**Background**

A rental firm hires out survey aircraft to land surveyors, utilities and quarries. Many of their sites have no runway, and the ground to be mapped is too large for a multicopter. The firm needs a fixed-wing survey drone that takes off and lands vertically. Each unit passes through many hands: it is packed into vans, put down on rough ground, and repaired on site by people who didn't build it.

**Goals**

- Fly 60 km on one charge with the survey camera.
- Carry 5 kg of cargo in the camera's place.
- Weigh no more than 16 kg ready to fly with the camera, so that two people can lift it.
- Span no more than 3.7 m, and pack down so that no piece is longer than 1.8 m.
- Withstand 4 g in flight and a 2.5 g landing, both with full cargo.
- Let a damaged wing, tail surface or rotor be swapped on site with hand tools, with no way to fit it in the wrong place.

**Constraints**

- 150 aircraft a year.
- Flight in dust and light rain from -20 °C. Parked in a closed van without its battery, it can reach 70 °C.
- The firm's stabilised camera weighs about 0.4 kg, fastens with four M3 screws on a 44 mm square, plugs in through a six-pole connector as it is fastened, and runs on the flight battery's voltage.
- Batteries must suit the firm's 44.4 V chargers.
- Red and green side lights.
- The rotors must stay dead until someone at the aircraft enables them, and the pilot must be able to cut them all from the ground.

The designer's answer:

### What 5 kg and 60 km ask for

I budget 12 kg for the aircraft with battery and camera, and rate the structure at 18.7 kg with cargo. With the cargo in the camera's place, that leaves 2 kg for growth.

Hover at 18.7 kg needs 183 N, or 46 N a rotor. I size each rotor for 73 N. Together they give 292 N, 1.6 times the weight, which leaves thrust for control in gusts.

A multicopter loses on range. At 13.8 kg it would hover on about 2.1 kW, and 60 km at 17 m/s takes 59 minutes: 2 kWh, three times what I can carry. So a wing has to carry the cruise.

### Four rotors, two of which tilt

A fifth motor for cruise would be simple, but motor, controller and propeller add 0.4 kg that does nothing in hover. Instead, the two front rotors tilt forward and the rear pair stops.

Booms under the wings could carry the rotors. Every wing joint would then pass hover loads and up to 42 A a motor. I put the rotors on cross arms from the pod, so a wing's plug carries only servos and a light.

The propellers are 457 mm. At 381 mm the disc area falls by 30 per cent and hover power rises from 3.3 to about 4 kW. At 508 mm the rear discs would leave no safe gap to the flaps; as drawn they pass 24 mm behind the trailing edge. Tilted forward, the front blades clear the ground by 65 mm.

### A wing that comes off, and its strut

Span is 3.3 m and area about 0.86 m². At 13.8 kg and 17 m/s that asks for a lift coefficient of 0.9. A 3.7 m wing would fly slower, but with longer panels and more bending.

At 4 g each half carries 367 N. Without a strut, the moment at the root seam is about 228 N·m. The joiner there is a 22.9 x 21 carbon tube of 345 mm³ section modulus, so it would see 660 MPa, more than I trust in a bought tube. A strut whose line passes 152 mm from the joint takes it with 228 / 0.152 = 1.5 kN, or 53 MPa in a 10 x 8 tube. The highest spar stress then lies outboard, where the 25 mm spar ends and the 12 mm one goes on: 24 N·m / 88 mm³ = 270 MPa.

In flight the strut pushes the spar inward onto the centre sleeve. On landing it pushes outward, and one M3 screw through spar and joiner holds that.

### Tilting the whole arm

A pivot at the motor would put servo and linkage out in the dirt. I turn the whole arm, on two 6805 bearings inside the pod, 69 mm apart between centres. With 73 N acting 352 mm beyond the outer bearing, the bearings take 446 and 373 N, well inside a static rating near 2.9 kN.

Three ties join the left and right bearing housings, so equal moments from the two arms balance in metal and not in plywood.

The thrust line crosses the tilt axis. The servo mostly works against the gyroscopic moment: 0.0011 kg·m² x 817 rad/s x 1 rad/s of roll = 0.9 N·m. It gives 4 N·m, 6 at peak, through a 1:1 parallelogram linkage. It has no brake, and a dead servo leaves that rotor uncontrolled in tilt. The aircraft could then fall on someone, so the drive must hold its angle when the servo dies. That need is missed. A brake or a worm gear has to be worked out that holds at least the 0.9 N·m, still turns the arm fast enough to steer in hover, and fits beside the side plate; landing with that arm stuck has to be tested. The model below has no such drive, and that holds up its release.

### Arms that fit one place only

Front and rear propellers differ in pitch, and neighbours turn opposite ways, so an arm in the wrong place is dangerous. Each coupling has two dowels, set 50, 80, 115 or 150 degrees apart. They must enter before the motor plug's pins meet. An M40 ring nut then draws the arm home.

The propellers share one screw pattern, which alone would let any of them onto any motor. So two pins stand on each motor where only its own propeller's hub has holes, at least 20 degrees from any other's. They stand 5 mm out, and the screws reach only 4 mm into the motor, so on a wrong hub no screw finds its thread. The holes are blind, which also keeps a propeller from going on upside down.

### Skins and frames at 150 a year

Laminated skins would be lighter, but every one needs a lay-up and a cure. I form the pod, wing and fin skins from ASA sheet, 0.9 to 1.0 mm thick. The pod splits at its middle plane with 3 degrees of draft, so each half leaves its tool.

Frames and ribs are birch plywood, mostly 3 mm, laser-cut with slots that locate them. Foam webs tie the wing skins together about every 50 mm of chord. Tips, fin roots and the boom's joint are printed ASA, because their shapes change in every section. Couplings and housings are turned from 6061, and the motor pods are milled.

ASA grows about 0.095 mm per metre and kelvin, and carbon hardly at all. Each carbon spar is therefore bonded to its innermost rib only, and the others slide on it. At the strut's lug, 575 mm out, 50 K gives 2.7 mm; the skin has 3 mm of room each side.

### Landing gear

At 2.5 g the ground pushes with 459 N. With the centre of gravity about 110 mm behind the wing's leading edge, the two front legs take 351 N and the tail strut 108 N. A leg's foot stands 165 mm outboard of its outer bolt: 175 N x 165 mm = 29 N·m. In 30 x 5 mm of 7075, less the bolt hole, that is 270 MPa.

### Power, leads and bought parts

A 12-cell, 16 Ah pack gives 710 Wh at 44.4 V. Loaded hover draws 75 A. Motors, controllers, servos, autopilot, radio, battery, bearings, latches and carbon tubes are bought.

The power board feeds four 60 A controllers, one in each motor pod, where the fins lie in the rotor's wash. Leads run inside the arms; the front ones pass through the tilt shafts and twist with them. A hose takes pitot pressure to the sensor. Its static port is open to the pod, so airspeed needs calibration.

### Building and servicing

Floor, side plates, tilt units, frames and most of the equipment go together first. The pod halves close over them on seam strips. Legs, tail strut and camera follow, then fins, wings, struts and arms.

A wing comes off with one latch, one screw and one strut bolt. The autopilot drops out through the belly on its tray. Cargo hangs on the camera's four posts and two more, with its middle under those two, near the centre of gravity.

### Check against the brief

- **60 km:** to be tested. At a lift-to-drag ratio of 8 and half the power lost, cruise takes 560 Wh, two minutes of hover 70, and electronics, lights and camera 15, of 710. That is thin: under a tenth is left, on guesses. Before release the drag has to be measured, and then cut, or a pack found that stores more at the same weight, if no reserve remains.
- **5 kg:** met for lift and mounting. At 4 g the two cargo posts take 98 N each. Missed for the cargo box itself: its size, its grip on the load and its height over the ground have to be worked out with the firm, and the model doesn't have it.
- **16 kg:** met at the 12 kg budget. I expect formed skins and plywood to bring it to about 13.8 kg.
- **Span and packing:** met, at 3.3 m and 1.62 m. The joiners stay in the pod and make it 744 mm wide.
- **4 g:** to be tested. The tubes hold. In 3 mm of plywood the strut tie's outer screws would press at 60 to 80 MPa, about what it bears, so a second 3 mm layer backs the strut frame there and halves that to 30 to 40 MPa.
- **2.5 g landing:** met on both legs. One leg alone would reach about 540 MPa and bend. Rough ground can bring that, so it stays open: leg and bridge must go from 5 to 6 mm, for about 370 MPa.
- **Swapping on site:** met for whole arms and for bare propellers. To be tested for wings and fins: if strut, plug and screw hole were fitted with each wing in place, a spare might not line up, so one master jig sets them for all aircraft; spares still have to be tried on several. On its joiners alone, a wing or fin from the other side could slide on upside down. A pin in each root, off the line through the joiners, stops such a panel 7 mm short, before the plug's 5 mm contacts reach their socket.
- **-20 to 70 °C:** to be tested. The sliding ribs have room, but the plywood rear spar is glued along the skins and may bow the wing; if so, it must be split into lengths. A cold pack gives less, so range at -20 °C, and how warm the pack must start, have to be measured.
- **Dust and light rain:** to be tested. The two top hatches have foam seals, but the cooling louvres and motors are open. If water gets to the bare power board, it needs a coating and the louvres need baffles.
- **Camera, 44.4 V, lights:** met, by four M3 posts on a 44 mm square, a six-pole socket at the pack's voltage, 12 cells, and a red and a green tip light. The socket's type and place, 17 mm off the middle, are still to be agreed with the firm.
- **Rotor stops:** met, by a safety switch in the pod's side and a cut-off on the transmitter.
- **150 a year:** met; no piece needs a hard steel mould.

design.py (build123d, millimetres) builds the pieces and their assembly, and ends with product, the parts list, where each made piece names the folder of its shop programs. Its other words: bodies: what moves as one, the first standing still; joins: how the copies of a body hold; joints: a tree, each at 0 in the pose drawn; loops: pins that close a linkage; cables: drawn only; order: each copy with the way it comes from, and how far; show: about six seconds of the product at work; carries: the load of its use; yearly: how many are made in a year; spec: the ratings, loads, sizes and flows of such a product; drives: what moves each axis; tools: tool points with their payload; balances: it walks, flies, swims or balances. Part 1 of 4:

FILE: design.py
"""Tilt-rotor survey drone. x runs along the right wing, y toward the nose from the wing's root leading edge, z up."""

import math
from bisect import bisect
from functools import cache

from build123d import *

# Rated at 18.7 kg with its 5 kg load: 4 g in flight, 2.5 g on landing, 73 N of thrust a rotor.

BOND = 0.15  # glue line at a skin
PROUD = 0.3  # bedding of sealant or foam tape on the free side of a formed skin
BUTT = 0.08  # half the glue line where two skins meet
PLY = 3
PLAY = 0.2  # of a slot over its tab, and of a hole over a bonded tube

# Pod: station y, half width, belly z, top z, fullness of the section (2 is an ellipse)
POD = [
    (-1100, 19, 263, 301, 2.0),
    (-1000, 26, 258, 310, 2.0),
    (-850, 32, 256, 323, 2.1),
    (-680, 41, 250, 341, 2.2),
    (-530, 54, 231, 361, 2.4),
    (-360, 80, 194, 387, 2.7),
    (-240, 99, 161, 405, 2.9),
    (-140, 111, 137, 417, 3.0),
    (-50, 116, 124, 424, 3.0),
    (50, 118, 120, 420, 3.0),
    (150, 116, 124, 400, 3.0),
    (240, 106, 138, 372, 2.8),
    (328, 87, 160, 342, 2.6),
    (385, 69, 177, 312, 2.3),
    (430, 48, 195, 282, 2.1),
    (462, 22, 216, 260, 2.0),
]
POD_WALL, POD_DRAFT = 0.9, 3
TAIL_Y, NOSE_Y = POD[0][0], POD[-1][0]
TAIL_Z, NOSE_Z = (POD[0][2] + POD[0][3]) / 2, (POD[-1][2] + POD[-1][3]) / 2
BOOM_Y = -770  # joint between pod and tail boom
BOOM_LAP, BOOM_RIM, BOOM_FLOOR = 12, 2.4, 3  # of each skin on the frame in that joint; the frame's rim and floor
HATCH_REAR, HATCH_FRONT, HATCH_SILL, NOSE_SILL, NOSE_SEAM, SEAM = 28, 232, 312, 334, 345, 0.6
SEAL, SEAL_GAP, NOSE_SEAL = (3, 2), 1.3, (2.5, 1)  # foam tape under the hatches, width and thickness, and the gap that squeezes it
SILL_Z, RAIL_W, MAGNET, MAGNETS_Y = HATCH_SILL - 0.3, 9, (8, 3), (70, 190)  # top of the pod's rails; magnets hold the hatch's rails on them
NOSE_RIB, NOSE_SCREWS_AT = (40, 346), (24, 354)  # half width and lower edge of the nose hatch's rib; x and z of its screws
SEAM_STRIP = (20, 0.5)  # strips inside the pod's seams
SEAM_STRIPS = {"crown strip": (1, -954, -6), "front keel strip": (-1, -120, 430), "rear keel strip": (-1, -954, -288)}  # top or belly, from y, to y
LOUVRES, LOUVRE_Z, LOUVRE = (118, 134, 150), 236, (28, 5, 55)  # length, width, slant
OUTLET_AT, OUTLET = (-606, 272), (36, 12)
BELLY_Y, BELLY_SILL, BELLY_LAP, BELLY_SCREWS_AT = (-284, -124), 200, 14, (-204, 57)  # service hatch; station and angle of its screws

# Frames and decks
SIDE_X = 50  # inner face of a side plate
NOSE_FRAME_Y, STRUT_FRAME_Y, AFT_FRAME_Y = 355, -106, -300  # front faces
TAB, FRAME_RIM = 20, 10
NOSE_TABS, AFT_TABS, CHEEK_TABS = (215, 280), (220, 350), (295,)  # heights
LOW_LAP, HIGH_LAP = 246, 335  # where frames and side plates cross
FLOOR_Z, FLOOR_T, FLOOR_Y, FLOOR_TABS = 146, 4, (-100, 195), (-85, 20, 110)
CARGO_AT, CARGO_POST = (36, -85), (8, 30)  # a cargo box hangs on these two posts and on the gimbal's four
DECK_Z, DECK_Y, DECK_TABS = 266, (-297, -64), (-280, -135, -85)
DECK_SLOT_Y = -138
CARRIER_W, CARRIER_Y, CARRIER_GAP, CARRIER_SCREWS_AT = 88, (-294, -154), 58, (38, -224)  # the autopilot's tray, which drops out through the belly
CHANNEL = (72, 247, 30, 22)  # cable way outside the side plates: x, z, width, height
CHEEK_X, CHEEK_Z, TONGUE = 22, (260, 330), 44  # a cheek's tongue passes through both arm frames and rings the cross tube
GPS_Y, GPS_Z = -380, 320
LONGERON, LONGERON_AT, BOOM_WAY = (6, 4), (14, 274), (269, 11)  # tube; x, z; z and size of the cable way
BATTERY, BATTERY_Y, TRAY_Y = (152, 190, 63), 45, (-60, 162)
BATTERY_STOP, STOP_TABS, HANDLE = (100, 7), 30, (20, 70, 14)  # width and height; x of its tabs; the pack's webbing loop
STRAP, STRAP_Y = (20, 1.5), (44, 116)
SWITCH_AT, SWITCH_D = (70, 90), 7  # station and angle on the right side

# Electrics
BOARD, BOARD_Z, BOARD_HOLES, BOARD_RISE = (84, 70, 1.6), 212, (76, 62), 10
BOARD_PLUGS = {"battery": (0, 35), "front": (29, 16), "rear": (29, -16), "regulator": (22, -29), "auxiliary": (7.5, -29), "sense": (37, 0)}
BATTERY_POLES = 16  # pitch of the QS8 plug
REGULATOR, REGULATOR_AT, REGULATOR_HOLES = (50, 30, 12), (20, -93), 36
TILT_REGULATOR_Y = 152
PILOT, PILOT_Y, PILOT_HOLES, PILOT_ROWS = (82, 50, 16), -203, 64, (33, 25, 17, 9, -25, -33)  # its sockets face up, in rows of four
RADIO, RADIO_Y, RADIO_HOLES, RADIO_ROWS = (52, 30, 12), -276, 40, (21, -21)
GIMBAL_Y, GIMBAL_Z, GIMBAL_HOLES, GIMBAL_POST, CAMERA_Z = 58, 116, 44, 6, 62
PAYLOAD_PLUG_X = 17
AIRSPEED, AIRSPEED_AT = (24, 16, 9), (-165, 266)

# Arms: y, x of the coupling's root, x of the motor
ARM_Z = 294
FRONT_Y, FRONT_ROOT, FRONT_X = 310, 124, 470
REAR_Y, REAR_ROOT, REAR_X = -552, 92, 455
STUB_R, STUB_FLARE, STUB_BLEND = 22.5, 9, 4  # the pod's fairing round an arm: radius at its mouth, how much it widens, and its blend
ARM_TUBE, CROSS_TUBE, CROSS_WAY = (30, 28), (28, 25), 18
ARM_FRAMES_Y = (REAR_Y + CROSS_TUBE[0] / 2 + PLY, REAR_Y - CROSS_TUBE[0] / 2)  # front faces of the two frames that hold the cross tube between them
FRAME_EAR, CROSS_BOLT_X = (74, 28), 66  # their ears reach into the fairings: x and height
RAW_PLAY = 0.3  # of a bonded seat in or on a tube that isn't machined
# Coupling, along the arm from its root
HEAD_D, HEAD_L, HEAD_FLOOR, THREAD_FROM, THREAD_PITCH = 40, 34, 8, 20, 1.5
FERRULE_D, FERRULE_END, FERRULE_FLOOR, FLANGE_D, FLANGE_T = 34, 66, 4, 37.5, 3
NUT_D, NUT_FROM, NUT_END, NUT_CHAMFER = 44, 21, 86, 1.5
NUT_MARK, NUT_HOLLOW = (38, 1.3, 0.4), (42, 44.5, 83)  # groove round it: start, width, depth; it is hollowed to this diameter, from, to
NUT_RING, NUT_GROOVE = (34, 1.5), (36.4, 41, 2)  # an O-ring brakes the nut and keeps rain out; its groove's diameter, start and width
SHANK_D, SHANK_BORE, REAR_SHANK, SHOULDER = 25, 21, 35, (28.5, 3)
LEAD_IN = 0.5
SLIP = 0.04  # comes off a shaft that slides into its seat
DOWEL_R, DOWEL_HOLE = 13.5, 6.3
ARM_CODES = {("front", 1): 50, ("front", -1): 80, ("rear", 1): 115, ("rear", -1): 150}  # angle between an arm's two dowels, so that it fits its own place only
PLUG_COLLAR, PLUG_PEG, PLUG_PINS = (23.6, 1), (2, 3), 5  # each half of the motor's plug stops on a collar and is clocked by a peg
FERRULE_FROM = HEAD_FLOOR + 2 * PLUG_COLLAR[1] + 0.2
FERRULE_PIN, POD_PIN = 58, 50  # dowels clock the arm's tube: from the coupling's root, and from the motor's axis
# Motor pod, about the point where the motor's axis crosses the arm's
CUP_D, CUP_H, CUP_WALL, CUP_TOP = 62, 36, 1.2, 2.5
NECK_END, NECK_ROOT, NECK_D, TUBE_STOP, NECK_WAY = 66, 38, 34, 36, 27
NECK_BORE = ARM_TUBE[0] + 0.15
ESC, ESC_RIM, ESC_SCREWS_Z = (59.4, 17), 1, -9  # the controller closes the cup, with its fins in the rotor's wash
EAR_W, EAR_TOP, EAR_Z, EAR_SCREWS, SLIT = 13, 26, 21, (47, 59), 3
MOTOR_D, MOTOR_H, MOTOR_PCD, MOTOR_WAY = 60, 32, 30, 16
PROP_D, PROP_HUB, PROP_BORE, PROP_PCD, FRONT_PITCH, REAR_PITCH = 457, (34, 14), 10, 20, 203, 178
BLADE = [(13, 20, 11), (30, 25, 9), (55, 37, 7), (90, 45, 5.5), (130, 43, 4.5), (170, 36, 3.5), (205, 27, 2.6), (PROP_D / 2, 15, 1.8)]  # radius, chord, thickness
PROP_ANGLE = {("front", 1): 105, ("front", -1): 145, ("rear", 1): 20, ("rear", -1): 75}
PROP_PIN = (13.5, 3, 5)  # two dowels on each motor: radius, depth in the bell, height over it; bells and hubs are drilled in a jig
PROP_CODES = {(FRONT_PITCH, 1): -30, (FRONT_PITCH, -1): 80, (REAR_PITCH, 1): 10, (REAR_PITCH, -1): 120}  # their angle, which no quarter turn brings onto another's
# Tilt drive
BEARING = (25, 37, 7)  # 6805
HOUSING_D, HOUSING_WAIST, HOUSING_BORE, HOUSING_FLANGE = 41, 37, 34.5, (64, 5)
HOUSING_L = FRONT_ROOT - SHOULDER[1] - SIDE_X + HOUSING_FLANGE[1]
TIE_R, TIE_ANGLES, TIE_D, TIE_HEAD_WAY = 27, (0, 108, 252), 8, 8  # the two rear ties are the crank's stops
CRANK_X, CRANK_T, CRANK_D, CRANK_R, CRANK_W, CRANK_ANGLE = 36, 8, 36, 30, 12, 220
TILT_SHANK, CRANK_HUB = FRONT_ROOT - CRANK_X, SIDE_X - HOUSING_FLANGE[1] - CRANK_X
DOG, WASHER = (2.5, 2.25), (7, 3.2, 0.5)  # point of the crank's set screw; ISO 7089 M3
TILT_LINK, LINK_BUSH, TILT_RANGE = 68, (4, 3.2), (-10, 90)
TILT_BACK = 7
TILT_SERVO, TILT_SERVO_HOLES = (40, 20, 27.5), [(x, y) for x in (-14, 34) for y in (-5, 5)]  # standard servo, holes 48 x 10

# Wing, in its chord plane
WING_Z, INCIDENCE = 378, 3
ROOT_X, FLAP_END, PANEL_END, TIP_JOINT, TIP_X = 122, 770, 1360, 1500, 1640
HINGE_Y, TRAIL_Y = -222, -300
STUB_LAND, STUB_FILLET, STUB_EDGE = 4, 26, 8  # the pod's wing root: straight length, slope underneath, thickness of its trailing edge
LEADING = [(ROOT_X, 0), (450, 0), (690, -4), (900, -15), (1150, -40), (PANEL_END, -80)]
THICK = {1: 0.085, -1: 0.045}  # crown above and below the chord, as a share of it
AT_HINGE = {1: 14, -1: 5}
HINGE_Z = (AT_HINGE[1] - AT_HINGE[-1]) / 2
SKIN, EDGE, PRINT_WALL = 1.0, 1.6, 1.2  # formed skin, trailing edge, printed shell
TIP = [(PANEL_END, -80, -300, 0), (1450, -110, -302, 0), (TIP_JOINT, -138, -306, 2), (1550, -182, -314, 8), (1600, -240, -329, 20), (TIP_X, -288, -345, 34)]  # x, leading and trailing edge, rise
WINGLET_WALLS = (1.4, 1.4, 1.5, 1.5, 1.7, 2.5)  # the room inside closes toward the tip
SPIGOT = (6, 1.7, 2.1)  # the winglet sits on it: length, and depth under the surface at its foot and its end
WING = Pos(0, 0, WING_Z) * Rot(INCIDENCE, 0, 0)
# Tubes in the wing: y, z, outside, bore
SPAR, REAR_SLEEVE, OUTER_SPAR = (-90, 5.5, 25, 23), (-186, 5, 14, 12), (-132, 5, 12, 10)
JOINER_IN, REAR_JOINER_IN, OUTER_SPAR_END = 250, 60, 1400
LUG_PLAY, SPAR_OVERHANG = 3, 8  # room for the skins to grow along the spar: each side of the strut's lug, and past the spar's last rib
WING_BOLT_X, WING_BOLT_WAY = 170, 7  # a screw through spar and joiner keeps each wing on
PLUG_Y, PLUG_D, WIRE_Y, WIRE_WAY = -152, 10, OUTER_SPAR[0], 8
WING_PIN, FIN_PIN, PIN_WAY, PIN_IN = (-49, 17.5), (-878, 6), 4, 5  # a dowel in each root keeps out a panel from the other side: y, z; its hole in the panel; its depth in the root
TIP_DOWEL_Y, FIN_DOWEL_Y, FIN_PILOT = -209, -925, 8  # they clock the tips, which sit on the spars' ends
STRUT_Y, STRUT_FOOT, STRUT_HEAD, STRUT_TUBE = -104, (126, 224), (692, 346), (10, 8)  # pins at x, z
LUG_T, LUG_W, LUG_EDGE, TIE_H, TIE_BOLTS = 4, 22, 6, 14, (66, 92)
STRUT_BACKING = (48, 22)  # second layer of plywood behind the tie's bolts
LUG_X = STRUT_HEAD[0] - LUG_EDGE + LUG_W / 2
FORK_D, FORK_L, FORK_PIN, FORK_SLOT, FORK_FLATS, FORK_SPIGOT = 14, 26, 6, 15.5, 10, 25

# Fins, in their chord plane: x runs out from the boom's axis
FIN_Z, DIHEDRAL = 280, 39
FIN_START, FIN_ROOT, FIN_END = 12, 62, 475
FIN_HINGE_Y, FIN_TRAIL_Y = -985, -1088
FIN_LEADING = [(FIN_ROOT, -806), (FIN_END, -900)]
FIN_THICK, FIN_AT_HINGE, FIN_SKIN = 0.045, 7, 0.9
FIN_TIP = [(FIN_END, -900), (495, -912), (512, -931), (525, -960), (532, -995), (535, -1030)]
FIN = Pos(0, 0, FIN_Z) * Rot(0, -DIHEDRAL, 0)
FIN_TUBES, FIN_TUBE, FIN_SOCKET, FIN_BLOCK_T, FIN_JOINER = (-858, -963), (10, 8), 7, 14, 140
FIN_PLUG_Y, FAIRING_WALL = -898, 2.4
FIN_TIP_WALLS = (1.4, 1.5, 2, 4.4)  # the room inside closes toward the tip

# Control surfaces: from x, to x, x of the horn
SURFACES = {"flap": (ROOT_X + 2, FLAP_END - 1, 446), "aileron": (FLAP_END + 1, PANEL_END - 2, 1064), "ruddervator": (FIN_ROOT + 2, FIN_END - 2, 150)}
FLAT_SKIN, NOSE_STRIP = 0.5, (2.5, 5.8, 10)  # nose, shoulder and back, behind the hinge line
EDGE_STRIP = (0.86, 0.975)  # closes the trailing edge: from and to, as shares of the chord
KNUCKLE, HINGE_PIN = 3.3, 3  # from hinge line to rear spar; shank of a hinge
HINGES, HINGE_BLOCK = 5, (11, 9, 10)
HORN, HORN_T, SERVO_ARM, PUSHROD, ROD_BUSH = 24, 2, 21, 50, (3, 3.2)
SERVO, SERVO_HOLES, SERVO_RIB = (28, 12, 22), (-14, 28), 9  # the servo's rib stands this far inboard of the horn
BAY, BAY_LAP, COVER_TAPE = (46, 56), 4, 0.18
BAY_AT, ARM_SLOT_AT, ARM_SLOT = (15.5, 7), (1.5, 1), (12, 42)  # from the horn's plane and the servo's axis
RIBS = {"root rib": ROOT_X + BOND + PLY / 2, "inner rib": 280, "flap rib": SURFACES["flap"][2] - SERVO_RIB, "strut rib": LUG_X - (LUG_W + PLY) / 2 - LUG_PLAY, "middle rib": 870, "aileron rib": SURFACES["aileron"][2] - SERVO_RIB, "outer rib": 1210, "tip rib": PANEL_END - PLY / 2}
FIN_RIBS = {"fin root rib": FIN_ROOT + BOND + PLY / 2, "fin servo rib": SURFACES["ruddervator"][2] - SERVO_RIB, "fin middle rib": 310, "fin tip rib": FIN_END - PLY / 2}

# Foam webs tie the two skins of a wing together every 50, and a foam strip backs each leading edge's seam
WEB_T, WEB_LAP, WEB_RIM, RIB_TAB = 2, 6, 6, 6
WEBS = {"front web": (-71, "root rib", "outer rib"), "main web": (-120, "root rib", "tip rib"), "inner rear web": (-168, "root rib", "flap rib"), "middle rear web": (-168, "flap rib", "aileron rib"), "outer rear web": (-168, "aileron rib", "tip rib")}
NOSE_BACK, NOSE_RIDGE = 8, 0.3

# Draw latches: from the latch's screws to the seam, to its bar and to the keeper's screws
LATCH_SEAM, LATCH_BAR, LATCH_SPAN, LATCH_SCREWS, LATCH_BASE = 25.5, (33, 3), 40, 10, 0.8
NUT_PLATE = (7.4, 20, 3)  # two M3 threads; also for tilt servos, service hatch and autopilot tray
KEEPER_BLOCK = (10, 22, 10)
WING_LATCH_Y, FIN_LATCH_Y = -108, -880

# Undercarriage
LEG_Y, LEG_T, LEG_W, LEG_TIP_W, LEG_BOLTS = 172, 5, 30, 20, (18, 38)
LEG_START, LEG_KNEE, KNEE, BOW, LEG_END = 8, 85, (25, 34), (235, 36), 13  # bends: inside radius, angle; straight end
BRIDGE = (96, 32, 14)  # span, width in the middle and at the ends
SKID_TOP, SKID_FOOT, SKID_T, SKID_W, SKID_RAIL = (-985, 246), (-1026, 9), 5, (40, 18), 6  # y, z
SKID_BOLTS = [(-997, 238), (-976, 238)]
SADDLE_Y, SADDLE_W, SADDLE_SCREWS = (-1008, -954), 34, 18
SADDLE_JAWS, JAWS_FRONT, JAWS_Z = 20, -967, 233
SADDLE_BACKING = 4  # the rear fin block's rim reaches this far past the saddle


# ---------------------------------------------------------------- curves and lofted bodies
def blend(rows, at):
    """The row at that station, on smooth curves through the rows that never overshoot them."""
    rates = [[(v - u) / (b[0] - a[0]) for u, v in zip(a, b)] for a, b in zip(rows, rows[1:])]
    slopes = [rates[0], *([2 * p * q / (p + q) if p * q > 0 else 0 for p, q in zip(a, b)] for a, b in zip(rates, rates[1:])), rates[-1]]
    k = min(max(bisect([r[0] for r in rows], at) - 1, 0), len(rows) - 2)
    h = rows[k + 1][0] - rows[k][0]
    t = (at - rows[k][0]) / h
    return [(1 + 2 * t) * (1 - t) ** 2 * a + t * (1 - t) ** 2 * h * p + t * t * (3 - 2 * t) * b + t * t * (t - 1) * h * q for a, b, p, q in zip(rows[k], rows[k + 1], slopes[k], slopes[k + 1])][1:]


def spaced(start, end, count):
    return [start + (end - start) * k / (count - 1) for k in range(count)]


def curve(points):
    """A spline with even parameters, so that the sections of a loft match point for point."""
    return Edge.make_spline([Vector(p) for p in points], parameters=list(range(len(points))))


def closed(*runs):
    """A closed wire: a spline through each run of points, and lines from run to run."""
    edges = []
    for run, after in zip(runs, runs[1:] + runs[:1]):
        if len(run) > 1:
            edges.append(curve(run))
        if (Vector(run[-1]) - Vector(after[0])).length > 1e-6:
            edges.append(Edge.make_line(run[-1], after[0]))
    return Wire(edges)


def pod_point(y, angle):
    """The pod's right skin at station y; the angle runs from 0 at the belly to 180 on top."""
    width, belly, top, n = blend(POD, y)
    c, s = -math.cos(math.radians(angle)), math.sin(math.radians(angle))
    r = (abs(c) ** n + abs(s) ** n) ** (-1 / n)
    x = width * r * s
    return Vector(x, y, (top + belly) / 2 + ((top - belly) / 2 - x * math.tan(math.radians(POD_DRAFT))) * r * c)


def pod_normal(y, angle):
    round_it = pod_point(y, min(angle + 0.1, 180)) - pod_point(y, max(angle - 0.1, 0))
    return (pod_point(y + 0.5, angle) - pod_point(y - 0.5, angle)).cross(round_it).normalized()


def pod_inside(y, angle, depth):
    """The point at station y that lies that deep under the skin."""
    n = pod_normal(y, angle)
    p = pod_point(y, angle) - Vector(n.X, 0, n.Z) * (depth / (n.X**2 + n.Z**2))
    return Vector(p.X if 0 < angle < 180 else 0, y, p.Z)


def pod_section(y, depth=0.0):
    return [pod_inside(y, angle, depth) for angle in spaced(0, 180, 19)]


def pod_height(x, y, side, depth=POD_WALL + BOND):
    """z of the room under the top (1) or over the belly (-1)."""
    low, high = 90 + 90 * side, 90
    for _ in range(24):
        low, high = ((low + high) / 2, high) if pod_inside(y, (low + high) / 2, depth).X < x else (low, (low + high) / 2)
    return pod_inside(y, high, depth).Z


def pod_width(y, z, depth=POD_WALL + BOND):
    """x of the room inside the skin at that height."""
    low, high = 0, 180
    for _ in range(24):
        low, high = ((low + high) / 2, high) if pod_inside(y, (low + high) / 2, depth).Z < z else (low, (low + high) / 2)
    return pod_inside(y, high, depth).X


def both_sides(run):
    return closed(run, [Vector(-p.X, p.Y, p.Z) for p in run[::-1]])


def pod_body(start, end, depth=0.0, past=0.0, whole=False):
    """The pod between two stations, that deep under the skin: all round, or its right half, which may reach past the middle plane."""
    wires = []
    for t in spaced(0, 1, round((end - start) / 30) + 5):
        share = math.sin(1.2 * t) / math.sin(1.2) if end >= NOSE_Y else t  # closer together toward the nose
        run = pod_section(start + (end - start) * share, depth)
        lean = past * math.tan(math.radians(POD_DRAFT))
        beyond = [[run[-1] + (-past, 0, lean)], [run[0] + (-past, 0, -lean)]] if past else []
        wires.append(both_sides(run) if whole else closed(run, *beyond))
    return Solid.make_loft(wires)


def foil(s):
    """Half thickness of a four-digit aerofoil at share s of its chord; 1 at the crown."""
    return 2.969 * math.sqrt(s) - 1.26 * s - 3.516 * s**2 + 2.843 * s**3 - 1.015 * s**4


def flank(lead, hinge, trail, thick, at_hinge, depth=0.0, stop=None, count=15):
    """(y, height) along one side of an aerofoil from its nose to the hinge line or to stop, that deep under the skin."""
    chord = lead - trail
    knee = (lead - hinge) / chord

    def point(u):
        s = u * u
        return Vector(lead - s * chord, math.copysign(thick * chord * foil(s), u) + (at_hinge - thick * chord * foil(knee)) * (s / knee) ** 2)

    last = hinge if stop is None else stop
    points = []
    for u in spaced(0, math.sqrt((lead - last) / chord), count):
        way = (point(u + 1e-4) - point(u - 1e-4)).normalized()
        points.append(point(u) + Vector(-way.Y, way.X) * depth)
    points[-1] += way * ((last - points[-1].X) / way.X)
    return [(p.X, p.Y if k else 0) for k, p in enumerate(points)]


def wing_flank(x, side, depth=0.0, stop=None):
    """Points of the wing's upper (1) or lower (-1) side at station x."""
    return [Vector(x, y, side * z) for y, z in flank(blend(LEADING, x)[0], HINGE_Y, TRAIL_Y, THICK[side], AT_HINGE[side], depth, stop)]


def fin_flank(x, side, depth=0.0, stop=None):
    return [Vector(x, y, side * z) for y, z in flank(blend(FIN_LEADING, x)[0], FIN_HINGE_Y, FIN_TRAIL_Y, FIN_THICK, FIN_AT_HINGE, depth, stop)]


def on_panel(flank_at, x, y, side, depth=0.0):
    """The tangent plane of a wing or fin at x, y; its normal points out of the skin."""
    p, along, across = (flank_at(x + dx, side, depth, y + dy)[-1] for dx, dy in ((0, 0), (1, 0), (0, 1)))
    return Plane(p, along - p, (along - p).cross(across - p) * side)


def panel_body(flank_at, start, end, hinge, side, depth=0.0, past=0.0):
    """One side of a wing or fin, down to its chord plane and back to the hinge line, or past both."""
    wires = []
    for x in spaced(start - past, end + past, max(round((end - start) / 70), 2)):
        run = flank_at(x, side, depth, hinge - past)
        below = [[Vector(x, run[0].Y + past / 10, -side * past)]] if past else []
        wires.append(closed(run, [Vector(x, run[-1].Y, -side * past)], *below))
    return Solid.make_loft(wires)


def aerofoil(x, lead, knee, trail, crowns, at_knee, edge=EDGE, rise=0.0, depth=0.0):
    """A closed section: curved from its nose to the knee, then straight to the trailing edge."""
    runs = {side: [Vector(x, y, rise + side * z) for y, z in flank(lead, knee, trail, crowns[side] / (lead - trail), at_knee[side], depth)] for side in (1, -1)}
    return closed(runs[1], *([Vector(x, trail + depth, rise + side * (edge / 2 - depth))] for side in (1, -1)), runs[-1][::-1])


def printed_foil(x, lead, knee, trail, crowns, at_knee, rise=0.0, wall=0.0):
    """The section of a printed tip or root, or the room inside its wall."""
    if not wall:
        return aerofoil(x, lead, knee, trail, crowns, at_knee, rise=rise)
    solid = min(2 * wall / (at_knee[1] + at_knee[-1] - EDGE), 0.7)
    middle = (at_knee[1] - at_knee[-1]) / 2 * solid
    inner = [{s: v - wall - s * middle for s, v in heights.items()} for heights in (crowns, at_knee)]
    return aerofoil(x, lead - 3 * wall, knee, trail + (knee - trail) * solid, *inner, rise=rise + middle)


def tip_foil(x, wall=0.0):
    lead, trail, rise = blend(TIP, x)
    root = TIP[0][1] - TIP[0][2]
    size = ((lead - trail) / root) ** 0.75
    knee = lead + (trail - lead) * (TIP[0][1] - HINGE_Y) / root
    return printed_foil(x, lead, knee, trail, {s: t * root * size for s, t in THICK.items()}, {s: z * size for s, z in AT_HINGE.items()}, rise, wall)


def fin_foil(x, lead, size=1.0, wall=0.0):
    """A section of the fin's root or tip; the tip thins by size."""
    first = blend(FIN_LEADING, min(max(x, FIN_ROOT), FIN_END))[0]
    knee = FIN_TRAIL_Y + (FIN_HINGE_Y - FIN_TRAIL_Y) * min((lead - FIN_TRAIL_Y) / (first - FIN_TRAIL_Y), 1)
    return printed_foil(x, lead, knee, FIN_TRAIL_Y, dict.fromkeys((1, -1), FIN_THICK * (first - FIN_TRAIL_Y) * size), dict.fromkeys((1, -1), FIN_AT_HINGE * size), wall=wall)


def stub_foil(x, depth):
    """The wing's root section, which flares into the pod underneath; its trailing edge is round"""
    depth -= (ROOT_X - x) * math.tan(math.radians(POD_DRAFT))
    flare = {1: 0, -1: max(ROOT_X - STUB_LAND - x, 0) * math.tan(math.radians(STUB_FILLET))}
    runs = {s: [Vector(x, y, s * z) for y, z in flank(0, HINGE_Y, TRAIL_Y, THICK[s] - flare[s] / TRAIL_Y, AT_HINGE[s] + flare[s], depth)] for s in (1, -1)}
    r = (STUB_EDGE + flare[-1]) / 2
    edge = [Vector(x, TRAIL_Y + r, -flare[-1] / 2) + (0, *polar(r - depth, a)) for a in spaced(98, 268, 9)]
    return closed(runs[1], edge, runs[-1][::-1])


def arm_fairing(y, mouth, depth, past):
    """The flared stub where an arm leaves the pod."""
    r, foot = STUB_R - depth, mouth - 80
    with BuildPart() as stub:
        with BuildSketch():
            with BuildLine():
                start = (mouth + past, r - past * math.tan(math.radians(POD_DRAFT)))
                ThreePointArc(start, (mouth - 25, r + 2), (foot, r + STUB_FLARE))
                Polyline((foot, r + STUB_FLARE), (foot, 0), (mouth + past, 0), start)
            make_face()
        revolve(axis=Axis.X)
    return Pos(0, y, ARM_Z) * Rot(180, 0, 0) * stub.part


@cache
def pod_form(depth=0.0, past=0.0):
    """The right half of the pod with its fairings, whose mouths are open."""
    wing_stub = WING * Solid.make_loft([stub_foil(x, depth) for x in (30, ROOT_X - STUB_LAND, ROOT_X - BOND + past)], ruled=True)
    arms = [arm_fairing(y, mouth, depth, past) for y, mouth in ((FRONT_Y, ROOT_X - BOND), (REAR_Y, REAR_ROOT - 2))]
    body = pod_body(BOOM_Y + BOND - past / 2, NOSE_Y + past / 2, depth, past).fuse(wing_stub, *arms).solid()
    skin = max(body.faces().filter_by(GeomType.BSPLINE), key=lambda face: face.area)
    return body.fillet(STUB_BLEND + depth, [edge for root in skin.inner_wires() for edge in root.edges()])


def slab(x=(-999, 999), y=(-1999, 1999), z=(-999, 999)):
    """A block between those limits."""
    return Solid.make_box(x[1] - x[0], y[1] - y[0], z[1] - z[0], Plane((x[0], y[0], z[0])))


def bore(at, way, d, depth):
    """The room of a hole that is drilled from that point."""
    return Solid.make_cylinder(d / 2, depth, Plane(at, z_dir=way))


def lead_in(at, way, d):
    return Solid.make_cone(d / 2 + LEAD_IN, d / 2, LEAD_IN, Plane(at, z_dir=way))


def pane(width, height, r=0.0):
    """A rectangle about the origin, for a sketch."""
    face = Face.make_rect(width, height)
    return face.fillet_2d(r, face.vertices()) if r else face


def window(x0, x1, y0, y1, r=0.0):
    return Pos((x0 + x1) / 2, (y0 + y1) / 2) * pane(x1 - x0, y1 - y0, r)


def holes(d, places):
    return [Pos(at) * Face(Wire.make_circle(d / 2)) for at in places]


def polar(r, angle):
    return r * math.cos(math.radians(angle)), r * math.sin(math.radians(angle))


def turned(profile):
    """A piece of revolution about z from its (radius, z) corners."""
    with BuildPart() as piece:
        with BuildSketch(Plane.XZ):
            Polygon(*profile, align=None)
        revolve(axis=Axis.Z)
    return piece.part


def left_hand(piece):
    return piece.mirror(Plane.YZ)


UP = (Align.CENTER, Align.CENTER, Align.MIN)
DOWN = (Align.CENTER, Align.CENTER, Align.MAX)
CUT = Mode.SUBTRACT


# ---------------------------------------------------------------- where the draw latches sit
def on_pod_top(y, way, depth=-PROUD):
    p, q = (pod_inside(y + step, 180, depth) for step in (0, way / 2))
    return Plane(p, q - p, Vector(1, 0, 0).cross(q - p) * way)


def inward(plane):
    return Plane(plane.origin, -plane.x_dir, plane.z_dir)


def on_stub(x, depth=-PROUD):
    p, q = (wing_flank(ROOT_X, 1, depth - (ROOT_X - at) * math.tan(math.radians(POD_DRAFT)), WING_LATCH_Y)[-1] + (at - ROOT_X, 0, 0) for at in (x, x - 1))
    return Plane(p, q - p, on_panel(wing_flank, ROOT_X, WING_LATCH_Y, 1).y_dir.cross(q - p))


def on_fin_root(x, depth=0.0):
    flat = inward(on_panel(fin_flank, FIN_ROOT, FIN_LATCH_Y, 1))
    return flat.offset(0.05 - depth).shift_origin(flat.offset(0.05 - depth).origin + flat.x_dir * (FIN_ROOT - x))


def latch_seats(latch, keeper_at, station, way):
    """Seats of a latch and of its keeper, which is shifted until its hook bears on the latch's bar."""
    bar = latch.from_local_coords((LATCH_BAR[0], 0, LATCH_BAR[1]))
    for _ in range(5):
        station += way * (keeper_at(station).to_local_coords(bar).X - LATCH_BAR[0] + LATCH_SPAN)
    return latch, keeper_at(station)


def hatch_latch(seam, way=1):
    run = on_pod_top(seam, way).x_dir.Y
    return latch_seats(on_pod_top(seam - LATCH_SEAM * run, way), lambda y: on_pod_top(y, way), seam + (LATCH_SPAN - LATCH_SEAM) * run, run)


HATCH_LATCHES = [hatch_latch(seam) for seam in (HATCH_REAR, HATCH_FRONT, NOSE_SEAM)]
WING_LATCH = latch_seats(inward(on_panel(wing_flank, ROOT_X + LATCH_SEAM, WING_LATCH_Y, 1, -PROUD)), on_stub, ROOT_X - 14, -1)
FIN_LATCH = latch_seats(inward(on_panel(fin_flank, FIN_ROOT + LATCH_SEAM, FIN_LATCH_Y, 1, -PROUD)), on_fin_root, FIN_ROOT - 14, -1)


def belly_seat(side=1):
    """Where the service hatch is screwed to the pod."""
    at, out = (Vector(side * v.X, v.Y, v.Z) for v in (pod_inside(*BELLY_SCREWS_AT, -PROUD), pod_normal(*BELLY_SCREWS_AT)))
    return Plane(at, Vector(0, 1, 0).cross(out), out)


def latch_holes(*seats):
    """(point, direction) of the screws of these seats."""
    return [(seat.from_local_coords((0, y, 1.5)), -seat.z_dir) for seat in seats for y in (-LATCH_SCREWS / 2, LATCH_SCREWS / 2)]


def seat_in(place, seat):
    return Plane(place * seat.location)


# ---------------------------------------------------------------- pod skins
def pod_holes(side):
    """(point, direction, diameter, depth) of the holes that are drilled in a pod half, drawn for the right one."""
    latches = [h for h in latch_holes(HATCH_LATCHES[0][0], HATCH_LATCHES[2][1], seat_in(WING, WING_LATCH[1]), belly_seat()) if h[0].X > 0]
    posts = [((GIMBAL_HOLES / 2, GIMBAL_Y + y, GIMBAL_Z), (0, 0, 1), GIMBAL_POST + 1, 12) for y in (-GIMBAL_HOLES / 2, GIMBAL_HOLES / 2)]
    payload = [((PAYLOAD_PLUG_X, GIMBAL_Y, GIMBAL_Z), (0, 0, 1), PLUG_D + 1, 12)] * (side > 0)
    switch = [(pod_inside(*SWITCH_AT, -1), -pod_normal(*SWITCH_AT), SWITCH_D + PLAY, 5)] * (side > 0)
    return [*((at, way, 3.4, 5) for at, way in latches), *posts, ((*CARGO_AT, FLOOR_Z - 22), (0, 0, 1), CARGO_POST[0] + 1, 16), *payload, *switch]


def pod_windows():
    """Louvres, air outlet, and the slots for leg and strut tie, as seen from the side."""
    with BuildSketch() as windows:
        with Locations(*((y, LOUVRE_Z) for y in LOUVRES)):
            SlotOverall(*LOUVRE[:2], rotation=180 - LOUVRE[2])
        with Locations(OUTLET_AT):
            SlotOverall(*OUTLET)
        with Locations((LEG_Y, FLOOR_Z - LEG_T / 2)):
            SlotOverall(LEG_W + 6, LEG_T + 2.6)
        with Locations((STRUT_Y, STRUT_FOOT[1])):
            SlotOverall(TIE_H + 6, LUG_T + 1, rotation=90)
    return windows.sketch


def hatch_opening():
    with BuildSketch() as opening:
        Polygon((HATCH_REAR, 460), (HATCH_REAR, HATCH_SILL), (HATCH_FRONT, HATCH_SILL), (HATCH_FRONT, NOSE_SILL), (400, NOSE_SILL), (400, 460), align=None)
        fillet([v for v in opening.vertices() if v.Y == HATCH_SILL], 1.5)
    return opening.sketch


def belly_opening():
    return window(*BELLY_Y, 90, BELLY_SILL, 12)


@cache
def pod_half(side):
    with BuildPart() as half:
        add(pod_form() - pod_form(POD_WALL, 2))
        add(slab(x=(-9, BUTT)), mode=CUT)
        for sketch in (hatch_opening(), belly_opening(), pod_windows()):
            extrude(Plane.YZ * sketch, ROOT_X, dir=(1, 0, 0), mode=CUT)
        add([bore(*hole) for hole in pod_holes(side)], mode=CUT)
    return half.part


def make_right_pod_half():
    return pod_half(1)


def make_left_pod_half():
    return left_hand(pod_half(-1))


def hatch(rear, front, sill, seats):
    with BuildPart() as lid:
        add(pod_body(rear, front, whole=True))
        add(pod_body(rear - 1, front + 1, POD_WALL, whole=True), mode=CUT)
        add(slab(z=(0, sill + SEAM)), mode=CUT)
        add([bore(at, way, 3.4, 5) for at, way in latch_holes(*seats)], mode=CUT)
    return lid.part


BATTERY_HATCH = (HATCH_REAR + SEAM, HATCH_FRONT - SEAM, HATCH_SILL, (HATCH_LATCHES[0][1], HATCH_LATCHES[1][0]))
NOSE_HATCH = (HATCH_FRONT, NOSE_SEAM + 10, NOSE_SILL, (HATCH_LATCHES[1][1], HATCH_LATCHES[2][0]))


def make_battery_hatch():
    return hatch(*BATTERY_HATCH)


def make_nose_hatch():
    return hatch(*NOSE_HATCH)


BELLY_HATCH = (BELLY_Y[0] - BELLY_LAP, BELLY_Y[1] + BELLY_LAP, BELLY_SILL + BELLY_LAP)


def make_service_hatch():
    """Laps over the belly's opening, under the autopilot"""
    rear, front, rim = BELLY_HATCH
    with BuildPart() as lid:
        add(pod_body(rear, front, -PROUD - POD_WALL, whole=True))
        add(pod_body(rear - 1, front + 1, -PROUD, whole=True), mode=CUT)
        add(slab(z=(rim, 999)), mode=CUT)
        add([bore(at, way, 3.4, 5) for at, way in latch_holes(belly_seat(1), belly_seat(-1))], mode=CUT)
    return lid.part


def boom_holes():
    out = Plane(FIN)
    fin = [(out.from_local_coords((40, y, 0)), -out.x_dir, d, 22) for y, d in (*((y, FIN_TUBE[1] + 0.4) for y in FIN_TUBES), (FIN_PLUG_Y, 6))]
    return [*fin, ((SADDLE_SCREWS / 2, FIN_TUBES[1], 254), (0, 0, 1), 3.2, 12)]


def make_right_boom_half():
    with BuildPart() as half:
        add(pod_body(TAIL_Y, BOOM_Y - BOND))
        add(pod_body(TAIL_Y - 1, BOOM_Y + 1, POD_WALL, 2), mode=CUT)
        add(slab(x=(-9, BUTT)), mode=CUT)
        add([bore(*hole) for hole in boom_holes()], mode=CUT)
    return half.part


def make_left_boom_half():
    return left_hand(make_right_boom_half())


def strip_depth(y):
    """Of a seam strip's outer face under the skin; the big halves of the pod stray more than the boom's, and get a thicker glue line."""
    return POD_WALL + (PLAY if y < BOOM_Y - SEAM_STRIP[0] else PROUD)


def seam_body(name, half_width, outward, inward):
    """A band along the pod's crown or keel, which reaches so far each way from the seam strip's outer face."""
    side, start, end = SEAM_STRIPS[name]
    wires = []
    for y in spaced(start, end, round((end - start) / 15)):
        outer, inner = ([Vector(x, y, pod_height(x, y, side, strip_depth(y) + deeper)) for x in spaced(0, half_width, 4)] for deeper in (-outward, inward))
        left = lambda run: [Vector(-p.X, p.Y, p.Z) for p in run]
        wires.append(closed(outer, inner[::-1], left(inner), left(outer)[::-1]))
    return Solid.make_loft(wires, ruled=True)


def seam_strip(name):
    """The halves of pod and boom lap onto it"""
    with BuildPart() as strip:
        add(seam_body(name, SEAM_STRIP[0] / 2, 0, SEAM_STRIP[1]))
    return strip.part


def make_crown_strip():
    return seam_strip("crown strip")


def make_front_keel_strip():
    return seam_strip("front keel strip")


def make_rear_keel_strip():
    return seam_strip("rear keel strip")


def make_nose_cap():
    r, land, rise = POD[-1][1] - 0.4, 1, 13
    with BuildPart() as cap:
        with BuildSketch(Plane.XZ):
            with BuildLine():
                Spline((r, land), (3, rise), tangents=[(-0.7, 0.7), (-1, 0.1)])
                Polyline((3, rise), (3, 0), (r, 0), (r, land))
            make_face()
        revolve(axis=Axis.Z)
        Cylinder(3.1, 40, mode=CUT)
    return cap.part


def make_tail_cap():
    r = POD[0][1]
    return turned([(3.3, 0), (r - 1, 0), (r, 1), (r, 3), (r - 2.4, 3), (r - 2.4, 7.5), (r - 3, 8), (r - 4.4, 8), (r - 4.4, 3), (3.3, 3)])


# ---------------------------------------------------------------- frames, side plates and decks
def frame_outline(front, thickness, depth):
    """The section that fits under the skin over a frame's thickness, with z as the sketch's y."""
    pairs = zip(*(pod_section(y, depth) for y in (front, front - thickness)))
    middle = Vector(0, sum(blend(POD, front)[1:3]) / 2)
    return Face(both_sides([min((Vector(p.X, p.Z) for p in pair), key=lambda p: (p - middle).length) for pair in pairs]))


def across(x, *heights):
    return [(s * x, z) for s in (1, -1) for z in heights]


def lap_slots(top):
    return [window(x - (PLY + PLAY) / 2, x + (PLY + PLAY) / 2, 0, top) for x in (SIDE_X + PLY / 2, -SIDE_X - PLY / 2)]


def channels():
    return [Pos(s * CHANNEL[0], CHANNEL[1]) * pane(*CHANNEL[2:], 6) for s in (1, -1)]


def mortises(x, heights):
    return [Pos(at) * pane(PLY + PLAY, TAB + PLAY) for at in across(x + PLY / 2, *heights)]


def bays(front, *windows):
    """What is left of these windows inside a frame's rim."""
    room = frame_outline(front, PLY, FRAME_RIM)
    return [room & w for w in windows]


def beside_plates(low, high):
    return [window(x, x + 90, low, high, 8) for x in (SIDE_X + 10, -SIDE_X - 100)]


def seam_notches(front, thickness):
    """Room for the strips that back the skin's seams."""
    core, middle = frame_outline(front, thickness, strip_depth(front) + SEAM_STRIP[1] + BUTT), sum(blend(POD, front)[1:3]) / 2
    return [Pos(0, middle + side * 100) * pane(SEAM_STRIP[0] + 1, 200) - core for side, start, end in SEAM_STRIPS.values() if start < front < end]


def frame(front, thickness, cuts, ears=()):
    """A frame with its front face at y = 0."""
    with BuildPart() as plate:
        with BuildSketch(Plane.XZ):
            add([frame_outline(front, thickness, POD_WALL + BOND), *ears])
            add([*cuts, *seam_notches(front, thickness)], mode=CUT)
        extrude(amount=thickness)
    return plate.part


def make_nose_frame():
    return frame(NOSE_FRAME_Y, PLY, [*mortises(SIDE_X, NOSE_TABS), window(-38, 38, 190, 292, 16), window(-99, 99, 308, 400), *holes(9, across(64, CHANNEL[1]))])


def board_holes():
    return [(x, BOARD_Z + z) for x, z in across(BOARD_HOLES[0] / 2, BOARD_HOLES[1] / 2, -BOARD_HOLES[1] / 2)]


def make_hatch_front_frame():
    front = HATCH_FRONT + PLY
    lighter = [window(-30, 30, 186, 238, 10), window(-43, 43, 254, NOSE_RIB[1] - 2, 8), *bays(front, window(-43, 43, 100, 172, 8), *beside_plates(100, 229), *beside_plates(265, 400))]
    return frame(front, PLY, [*lap_slots(LOW_LAP), *channels(), *lighter, *holes(3.4, board_holes() + across(*NOSE_SCREWS_AT))])


def make_hatch_rear_frame():
    bay = window(-SIDE_X - PLY - PLAY / 2, SIDE_X + PLY + PLAY / 2, 0, LOW_LAP)
    lighter = bays(HATCH_REAR, window(-150, 150, DECK_Z, 450), *beside_plates(100, 229))
    return frame(HATCH_REAR, PLY, [bay, *channels(), *lighter])


LEDGES_Y = {"rear": HATCH_REAR + PLY, "front": HATCH_FRONT}  # front faces


def arch(front, depth, width, foot):
    """A band over the battery bay, from that deep under the skin."""
    with BuildPart() as band:
        with BuildSketch(Plane.XZ):
            add(frame_outline(front, PLY, depth))
            add([frame_outline(front, PLY, depth + width), window(-150, 150, 0, foot)], mode=CUT)
        extrude(amount=PLY)
    return band.part


def ledge(end):
    """Carries the seal under an end of the battery hatch, and stops the hatch's rails."""
    return arch(LEDGES_Y[end], POD_WALL + SEAL_GAP, FRAME_RIM - POD_WALL - SEAL_GAP, SILL_Z + BOND)


def make_rear_ledge():
    return ledge("rear")


def make_front_ledge():
    return ledge("front")


def rail_edge(start, end, z, inward=0.0):
    return [(pod_width(y, z) - inward, y) for y in spaced(start, end, 9)]


RAIL_TOP, RAIL_SPAN = SILL_Z + SEAL_GAP + PLY, (LEDGES_Y["rear"] + PLAY, LEDGES_Y["front"] - PLY - PLAY)


def magnet_places():
    return [(pod_width(y, RAIL_TOP) - SEAL[0] - MAGNET[0] / 2 - 0.5, y) for y in MAGNETS_Y]


def rail(start, end, top):
    """Stiffens the edge of the skin along the battery hatch's side; it lies about z = 0."""
    with BuildPart() as piece:
        with BuildSketch():
            add(Face(closed(rail_edge(start, end, top), rail_edge(start, end, RAIL_TOP, RAIL_W)[::-1])))
            add(holes(MAGNET[0] + 6, magnet_places()))
            add(holes(MAGNET[0] + 0.1, magnet_places()), mode=CUT)
        extrude(amount=PLY / 2, both=True)
    return piece.part


def make_sill_rail():
    return rail(HATCH_REAR + BOND, HATCH_FRONT - BOND, SILL_Z)


def make_hatch_rail():
    return rail(*RAIL_SPAN, RAIL_TOP)


def make_nose_hatch_rib():
    """Screwed to the frame behind it, so that both hatches' latches pull against the pod."""
    half, low = NOSE_RIB
    with BuildPart() as piece:
        with BuildSketch(Plane.XZ):
            add(frame_outline(HATCH_FRONT + 2 * PLY, PLY, POD_WALL + BOND) & window(-half, half, low, 450, 4))
            add(holes(3.4, across(*NOSE_SCREWS_AT)), mode=CUT)
        extrude(amount=PLY)
    return piece.part


def make_strut_frame():
    bay = window(-SIDE_X - PLY - PLAY / 2, SIDE_X + PLY + PLAY / 2, 0, HIGH_LAP)
    bolts = holes(3.4, [at for x in TIE_BOLTS for at in across(x, STRUT_FOOT[1])])
    return frame(STRUT_FRAME_Y, PLY, [bay, *channels(), *bolts, *bays(STRUT_FRAME_Y, window(-43, 43, 350, 450, 8), *beside_plates(100, 210), *beside_plates(268, 356))])


def make_strut_backing():
    """Shares the pressure of the strut tie's bolts with the strut frame"""
    with BuildPart() as backing:
        with BuildSketch(Plane.XZ):
            add(pane(*STRUT_BACKING, 3))
            add(holes(3.4, across((TIE_BOLTS[1] - TIE_BOLTS[0]) / 2, 0)), mode=CUT)
        extrude(amount=PLY)
    return backing.part


def make_aft_frame():
    ways = [window(-42, 42, 200, 260, 12), window(-15, 15, 284, 314, 6), window(-40, 40, 332, 380, 14), *bays(AFT_FRAME_Y, *beside_plates(190, 370)), *holes(LONGERON[0] + PLAY, across(*LONGERON_AT))]
    return frame(AFT_FRAME_Y, PLY, [*mortises(SIDE_X, AFT_TABS), *mortises(CHEEK_X, CHEEK_TABS), *ways])


def boom_ways():
    return [*holes(LONGERON[0] + PLAY, across(*LONGERON_AT)), *holes(BOOM_WAY[1], [(0, BOOM_WAY[0])])]


def arm_frame(front):
    """Takes the rear rotors' roll from the cross tube's bolts into the skin all round."""
    x, height = FRAME_EAR
    tongues = [Pos(at) * pane(PLY + PLAY, TONGUE + PLAY) for at in across(CHEEK_X + PLY / 2, ARM_Z)]
    air = bays(front, window(-60, 60, 326, 400, 6), window(-60, 60, 200, 258, 6))
    return frame(front, PLY, [*tongues, *boom_ways(), *air, *holes(3.2, across(CROSS_BOLT_X, ARM_Z)), *holes(CROSS_WAY + 4, [(0, ARM_Z)])], ears=[Pos(0, ARM_Z) * pane(2 * x, height, 6)])


def make_arm_frame():
    return arm_frame(ARM_FRAMES_Y[1])


def make_arm_front_frame():
    return arm_frame(ARM_FRAMES_Y[0])


def seam_rooms(y):
    """Room in a printed piece for the seam strips that pass this station."""
    return [seam_body(name, SEAM_STRIP[0] / 2 + 0.5, POD_WALL, SEAM_STRIP[1] + BUTT) for name, (_, start, end) in SEAM_STRIPS.items() if start < y < end]


def make_boom_frame():
    """A cup on the longerons. Boom and pod both lap onto its rim, the pod with its thicker glue line"""
    rear, front = BOOM_Y - BOOM_LAP, BOOM_Y + BOOM_LAP
    with BuildPart() as cup:
        add(Solid.make_loft([both_sides(pod_section(y, POD_WALL + bond)) for y, bond in ((rear, BOND), (BOOM_Y, PLAY), (front, PROUD))]))
        add(pod_body(rear + BOOM_FLOOR, front + 1, POD_WALL + PLAY + BOOM_RIM, whole=True), mode=CUT)
        with BuildSketch(Plane.XZ.offset(-rear)):
            add([*boom_ways(), *holes(32, [(0, 302)])])
        extrude(amount=-BOOM_FLOOR, mode=CUT)
        add(seam_rooms(BOOM_Y), mode=CUT)
    return cup.part


def plate_along(outline, cuts, tabs=()):
    """A plywood plate that stands fore and aft, about x = 0."""
    with BuildPart() as plate:
        with BuildSketch(Plane.YZ):
            add([outline, *tabs])
            add(cuts, mode=CUT)
        extrude(amount=PLY / 2, both=True)
    return plate.part


def in_wing(y, z):
    p = Plane(WING).from_local_coords((0, y, z))
    return p.Y, p.Z


def tilt_ties():
    return [(FRONT_Y + y, ARM_Z + z) for y, z in (polar(TIE_R, a) for a in TIE_ANGLES)]

def make_side_plate():
    x, nose, step = SIDE_X + PLY, NOSE_FRAME_Y - PLY, HATCH_FRONT + PLY + PLAY / 2
    edge = lambda side, a, b: [(y, pod_height(x, y, side)) for y in spaced(a, b, max(round(abs(b - a) / 25), 4))]
    outline = Face(closed(edge(-1, AFT_FRAME_Y, nose), edge(1, nose, step), [(step, DECK_Z)], [(DECK_Y[1] + 2, DECK_Z)], edge(1, DECK_Y[1] + 2, AFT_FRAME_Y)))
    tabs = [Pos(y, z) * pane(2 * PLY, TAB) for y, heights in ((nose, NOSE_TABS), (AFT_FRAME_Y, AFT_TABS)) for z in heights]
    laps = [window(front - PLY - PLAY / 2, front + PLAY / 2, z, 500) for front, z in ((HATCH_FRONT + PLY, LOW_LAP), (HATCH_REAR, LOW_LAP), (STRUT_FRAME_Y, HIGH_LAP))]
    slots = [Pos(y, z + t / 2) * pane(TAB + PLAY, t + PLAY) for places, z, t in ((FLOOR_TABS, FLOOR_Z, FLOOR_T), (DECK_TABS, DECK_Z, PLY)) for y in places]
    slots += [Pos(y, DECK_Z) * pane(STRAP[0] + 2, 2 * STRAP[1] + 1) for y in STRAP_Y]
    slots += [window(LEG_Y - LEG_W / 2 - 0.3, LEG_Y + LEG_W / 2 + 0.3, 0, FLOOR_Z), Pos(STRUT_Y, STRUT_FOOT[1]) * pane(LUG_T + PLAY, TIE_H + PLAY)]
    servo_z = ARM_Z - TILT_LINK
    tilt = [*holes(HOUSING_D + PLAY, [(FRONT_Y, ARM_Z)]), *holes(TIE_HEAD_WAY, tilt_ties()), Pos(FRONT_Y - 10, servo_z) * pane(TILT_SERVO[0] + 0.4, TILT_SERVO[1] + 0.4), *holes(3.2, [(FRONT_Y - u, servo_z + v) for u, v in TILT_SERVO_HOLES])]
    wing = [holes(d, [in_wing(*at)])[0] for at, d in ((SPAR[:2], SPAR[2] + PLAY), (REAR_SLEEVE[:2], REAR_SLEEVE[3] + PLAY), ((PLUG_Y, HINGE_Z), 16))]
    lighter = [window(140, 220, 166, 254, 14), window(40, 128, 160, 252, 14), window(-94, 14, 160, 254, 14), window(-284, -208, 202, 254, 14), window(-196, -118, 172, 254, 14), window(-268, -156, 274, 352, 10), window(-146, -118, 280, 358, 12), window(-98, -72, 280, 356, 12), window(244, 268, 242, 326, 10), window(246, 300, 178, 204, 10), window(-270, -204, 362, 382, 9)]
    return plate_along(outline, [*laps, *slots, *tilt, *wing, *lighter], tabs)


def make_rear_cheek():
    outline = window(ARM_FRAMES_Y[0], AFT_FRAME_Y - PLY, *CHEEK_Z)
    tabs = [*(Pos(AFT_FRAME_Y - PLY, z) * pane(2 * PLY, TAB) for z in CHEEK_TABS), Pos(REAR_Y, ARM_Z) * pane(TONGUE + 2, TONGUE, 2)]
    cuts = [*holes(CROSS_TUBE[0] + PLAY, [(REAR_Y, ARM_Z)]), Pos(GPS_Y, GPS_Z + PLY / 2) * pane(2 * TAB + PLAY, PLY + PLAY), window(-412, -318, 270, 310, 14), window(-522, -424, 271, 319, 14)]
    return plate_along(outline, cuts, tabs)


def deck(half_width, span, thickness, tabs, cuts, tab=TAB):
    with BuildPart() as plate:
        with BuildSketch():
            add(window(-half_width, half_width, *span))
            for y in tabs:
                with Locations((0, y)):
                    Rectangle(2 * (half_width + PLY), tab)
            if cuts:
                add(cuts, mode=CUT)
        extrude(amount=thickness)
    return plate.part


def gimbal_posts():
    return [(x, GIMBAL_Y + y) for x, y in across(GIMBAL_HOLES / 2, GIMBAL_HOLES / 2, -GIMBAL_HOLES / 2)]


def make_payload_floor():
    cuts = [*holes(3.4, gimbal_posts()), *holes(4.5, [at for x in LEG_BOLTS for at in across(x, LEG_Y)]), *holes(PLUG_D + PLAY, [(PAYLOAD_PLUG_X, GIMBAL_Y)]), *holes(28, [(-10, GIMBAL_Y)]), window(-34, 34, 94, 150, 12), *holes(4.5, across(*CARGO_AT)), window(-34, 34, -68, 22, 12)]
    return deck(SIDE_X, FLOOR_Y, FLOOR_T, FLOOR_TABS, cuts)


def deck_screws():
    """Under the autopilot and the radio, and over the regulators."""
    below = [(0, PILOT_Y + y) for y in (-PILOT_HOLES / 2, PILOT_HOLES / 2)] + across(RADIO_HOLES / 2, RADIO_Y)
    return below, across(REGULATOR_AT[0], REGULATOR_AT[1] - REGULATOR_HOLES / 2, REGULATOR_AT[1] + REGULATOR_HOLES / 2)


def carrier_screws():
    x, y = CARRIER_SCREWS_AT
    return across(x, y - LATCH_SCREWS / 2, y + LATCH_SCREWS / 2)


def make_avionics_deck():
    gap = window(-CARRIER_GAP / 2, CARRIER_GAP / 2, DECK_Y[0] - 9, CARRIER_Y[1] - 4, 3)
    return deck(SIDE_X, DECK_Y, PLY, DECK_TABS, [*holes(3.4, deck_screws()[1] + carrier_screws()), window(-38, 38, DECK_SLOT_Y - 12, DECK_SLOT_Y + 12, 6), gap])


def make_autopilot_tray():
    return deck(CARRIER_W / 2, CARRIER_Y, PLY, (), [*holes(3.4, deck_screws()[0] + carrier_screws()), window(-20, 20, PILOT_Y - 22, PILOT_Y + 22, 10)])


def battery_stops():
    return [BATTERY_Y + way * (BATTERY[1] + PLY + 1) / 2 for way in (1, -1)]


def make_battery_tray():
    mortises = [Pos(at) * pane(TAB + PLAY, PLY + PLAY) for at in across(STOP_TABS, *battery_stops())]
    lighter = [*(window(-44, 44, *span, 8) for span in ((-42, 20), (34, 130))), *(window(x - 6, x + 6, *span, 5) for x in (-64, 64) for span in ((-42, 20), (58, 102)))]
    return deck(BATTERY[0] / 2, TRAY_Y, PLY, (), [*mortises, *lighter, *holes(3.4, across(REGULATOR_HOLES / 2, TILT_REGULATOR_Y))])


def make_battery_stop():
    """One at each end of the pack sets the centre of gravity."""
    with BuildPart() as stop:
        with BuildSketch(Plane.XZ):
            add(window(-BATTERY_STOP[0] / 2, BATTERY_STOP[0] / 2, 0, BATTERY_STOP[1]))
            with Locations(*across(STOP_TABS, 0)):
                Rectangle(TAB, 2 * PLY)
        extrude(amount=PLY / 2, both=True)
    return stop.part


def make_receiver_deck():
    return deck(CHEEK_X, (GPS_Y - 30, GPS_Y + 30), PLY, (GPS_Y,), [], 2 * TAB)


def wing_tube_holes(*tubes, wall=True):
    return [holes((outside if wall else inside) + PLAY, [(y, z)])[0] for y, z, outside, inside in tubes]


def make_stub_rib():
    outline = Plane.YZ.to_local_coords(Face(Pos(-ROOT_X, 0, 0) * stub_foil(ROOT_X, POD_WALL + BOND)))
    return plate_along(outline, [*wing_tube_holes(SPAR), *wing_tube_holes(REAR_SLEEVE, wall=False), *holes(3, [WING_PIN]), *holes(PLUG_D + PLAY, [(PLUG_Y, HINGE_Z)])])


def make_nut_plate():
    with BuildPart() as plate:
        with BuildSketch():
            RectangleRounded(*NUT_PLATE[:2], 1)
        extrude(amount=-NUT_PLATE[2])
        with GridLocations(0, LATCH_SCREWS, 1, 2):
            Hole(1.5)  # tapped M3
    return plate.part


def make_keeper_block():
    """Takes the screws of the foremost keeper, where the crown is too round for a nut plate"""
    at = HATCH_LATCHES[-1][1]
    room = at.to_local_coords(pod_body(at.origin.Y - 15, at.origin.Y + 15, POD_WALL + BOND, whole=True))
    with BuildPart() as block:
        Box(*KEEPER_BLOCK, align=DOWN)
        add(room, mode=Mode.INTERSECT)
        with GridLocations(0, LATCH_SCREWS, 1, 2):
            Hole(1.2)
    return block.part


def fin_block(y, screws=(), rim_end=None):
    """A plug in the boom that takes both fins' joiners"""
    rear, front = y - FIN_BLOCK_T / 2, y + FIN_BLOCK_T / 2
    with BuildPart() as block:
        add(pod_body(rim_end or rear, front, POD_WALL + BOND, whole=True))
        if rim_end:
            add(pod_body(rim_end - 1, rear, POD_WALL + BOND + BOOM_RIM, whole=True), mode=CUT)
        with BuildSketch(Plane.XZ.offset(-y)):
            add([*boom_ways(), *holes(12, [(0, 302)])])
        extrude(amount=FIN_BLOCK_T, both=True, mode=CUT)
        for room in seam_rooms(y):
            add(room, mode=CUT)
        socket = FIN * bore((FIN_SOCKET, y, 0), (1, 0, 0), FIN_TUBE[1] + PLAY, 40)
        add([socket, left_hand(socket), *(bore((x, y, 250), (0, 0, 1), 2.4, 21) for x in screws)], mode=CUT)
    return block.part


def make_front_fin_block():
    return fin_block(FIN_TUBES[0])


def make_rear_fin_block():
    """Its rim backs the boom's skin over the whole tail saddle"""
    return fin_block(FIN_TUBES[1], (-SADDLE_SCREWS / 2, SADDLE_SCREWS / 2), SADDLE_Y[0] - SADDLE_BACKING)


# ---------------------------------------------------------------- undercarriage and struts
def leg_path():
    """Corners of the leg's underside: start, knee, end of the knee, start and end of the bow, tip; and its last direction."""
    p, angle = Vector(LEG_KNEE, FLOOR_Z - LEG_T), 0
    points = [Vector(LEG_START, p.Y), p]
    for (radius, sweep), straight in ((KNEE, 2 * LEG_T), (BOW, LEG_END)):
        centre = p + Vector(polar(radius, -90 - angle))
        angle += sweep
        end = centre + Vector(polar(radius, 90 - angle))
        p = end + Vector(polar(straight, -angle))
        points += [end, p]
    return points, angle
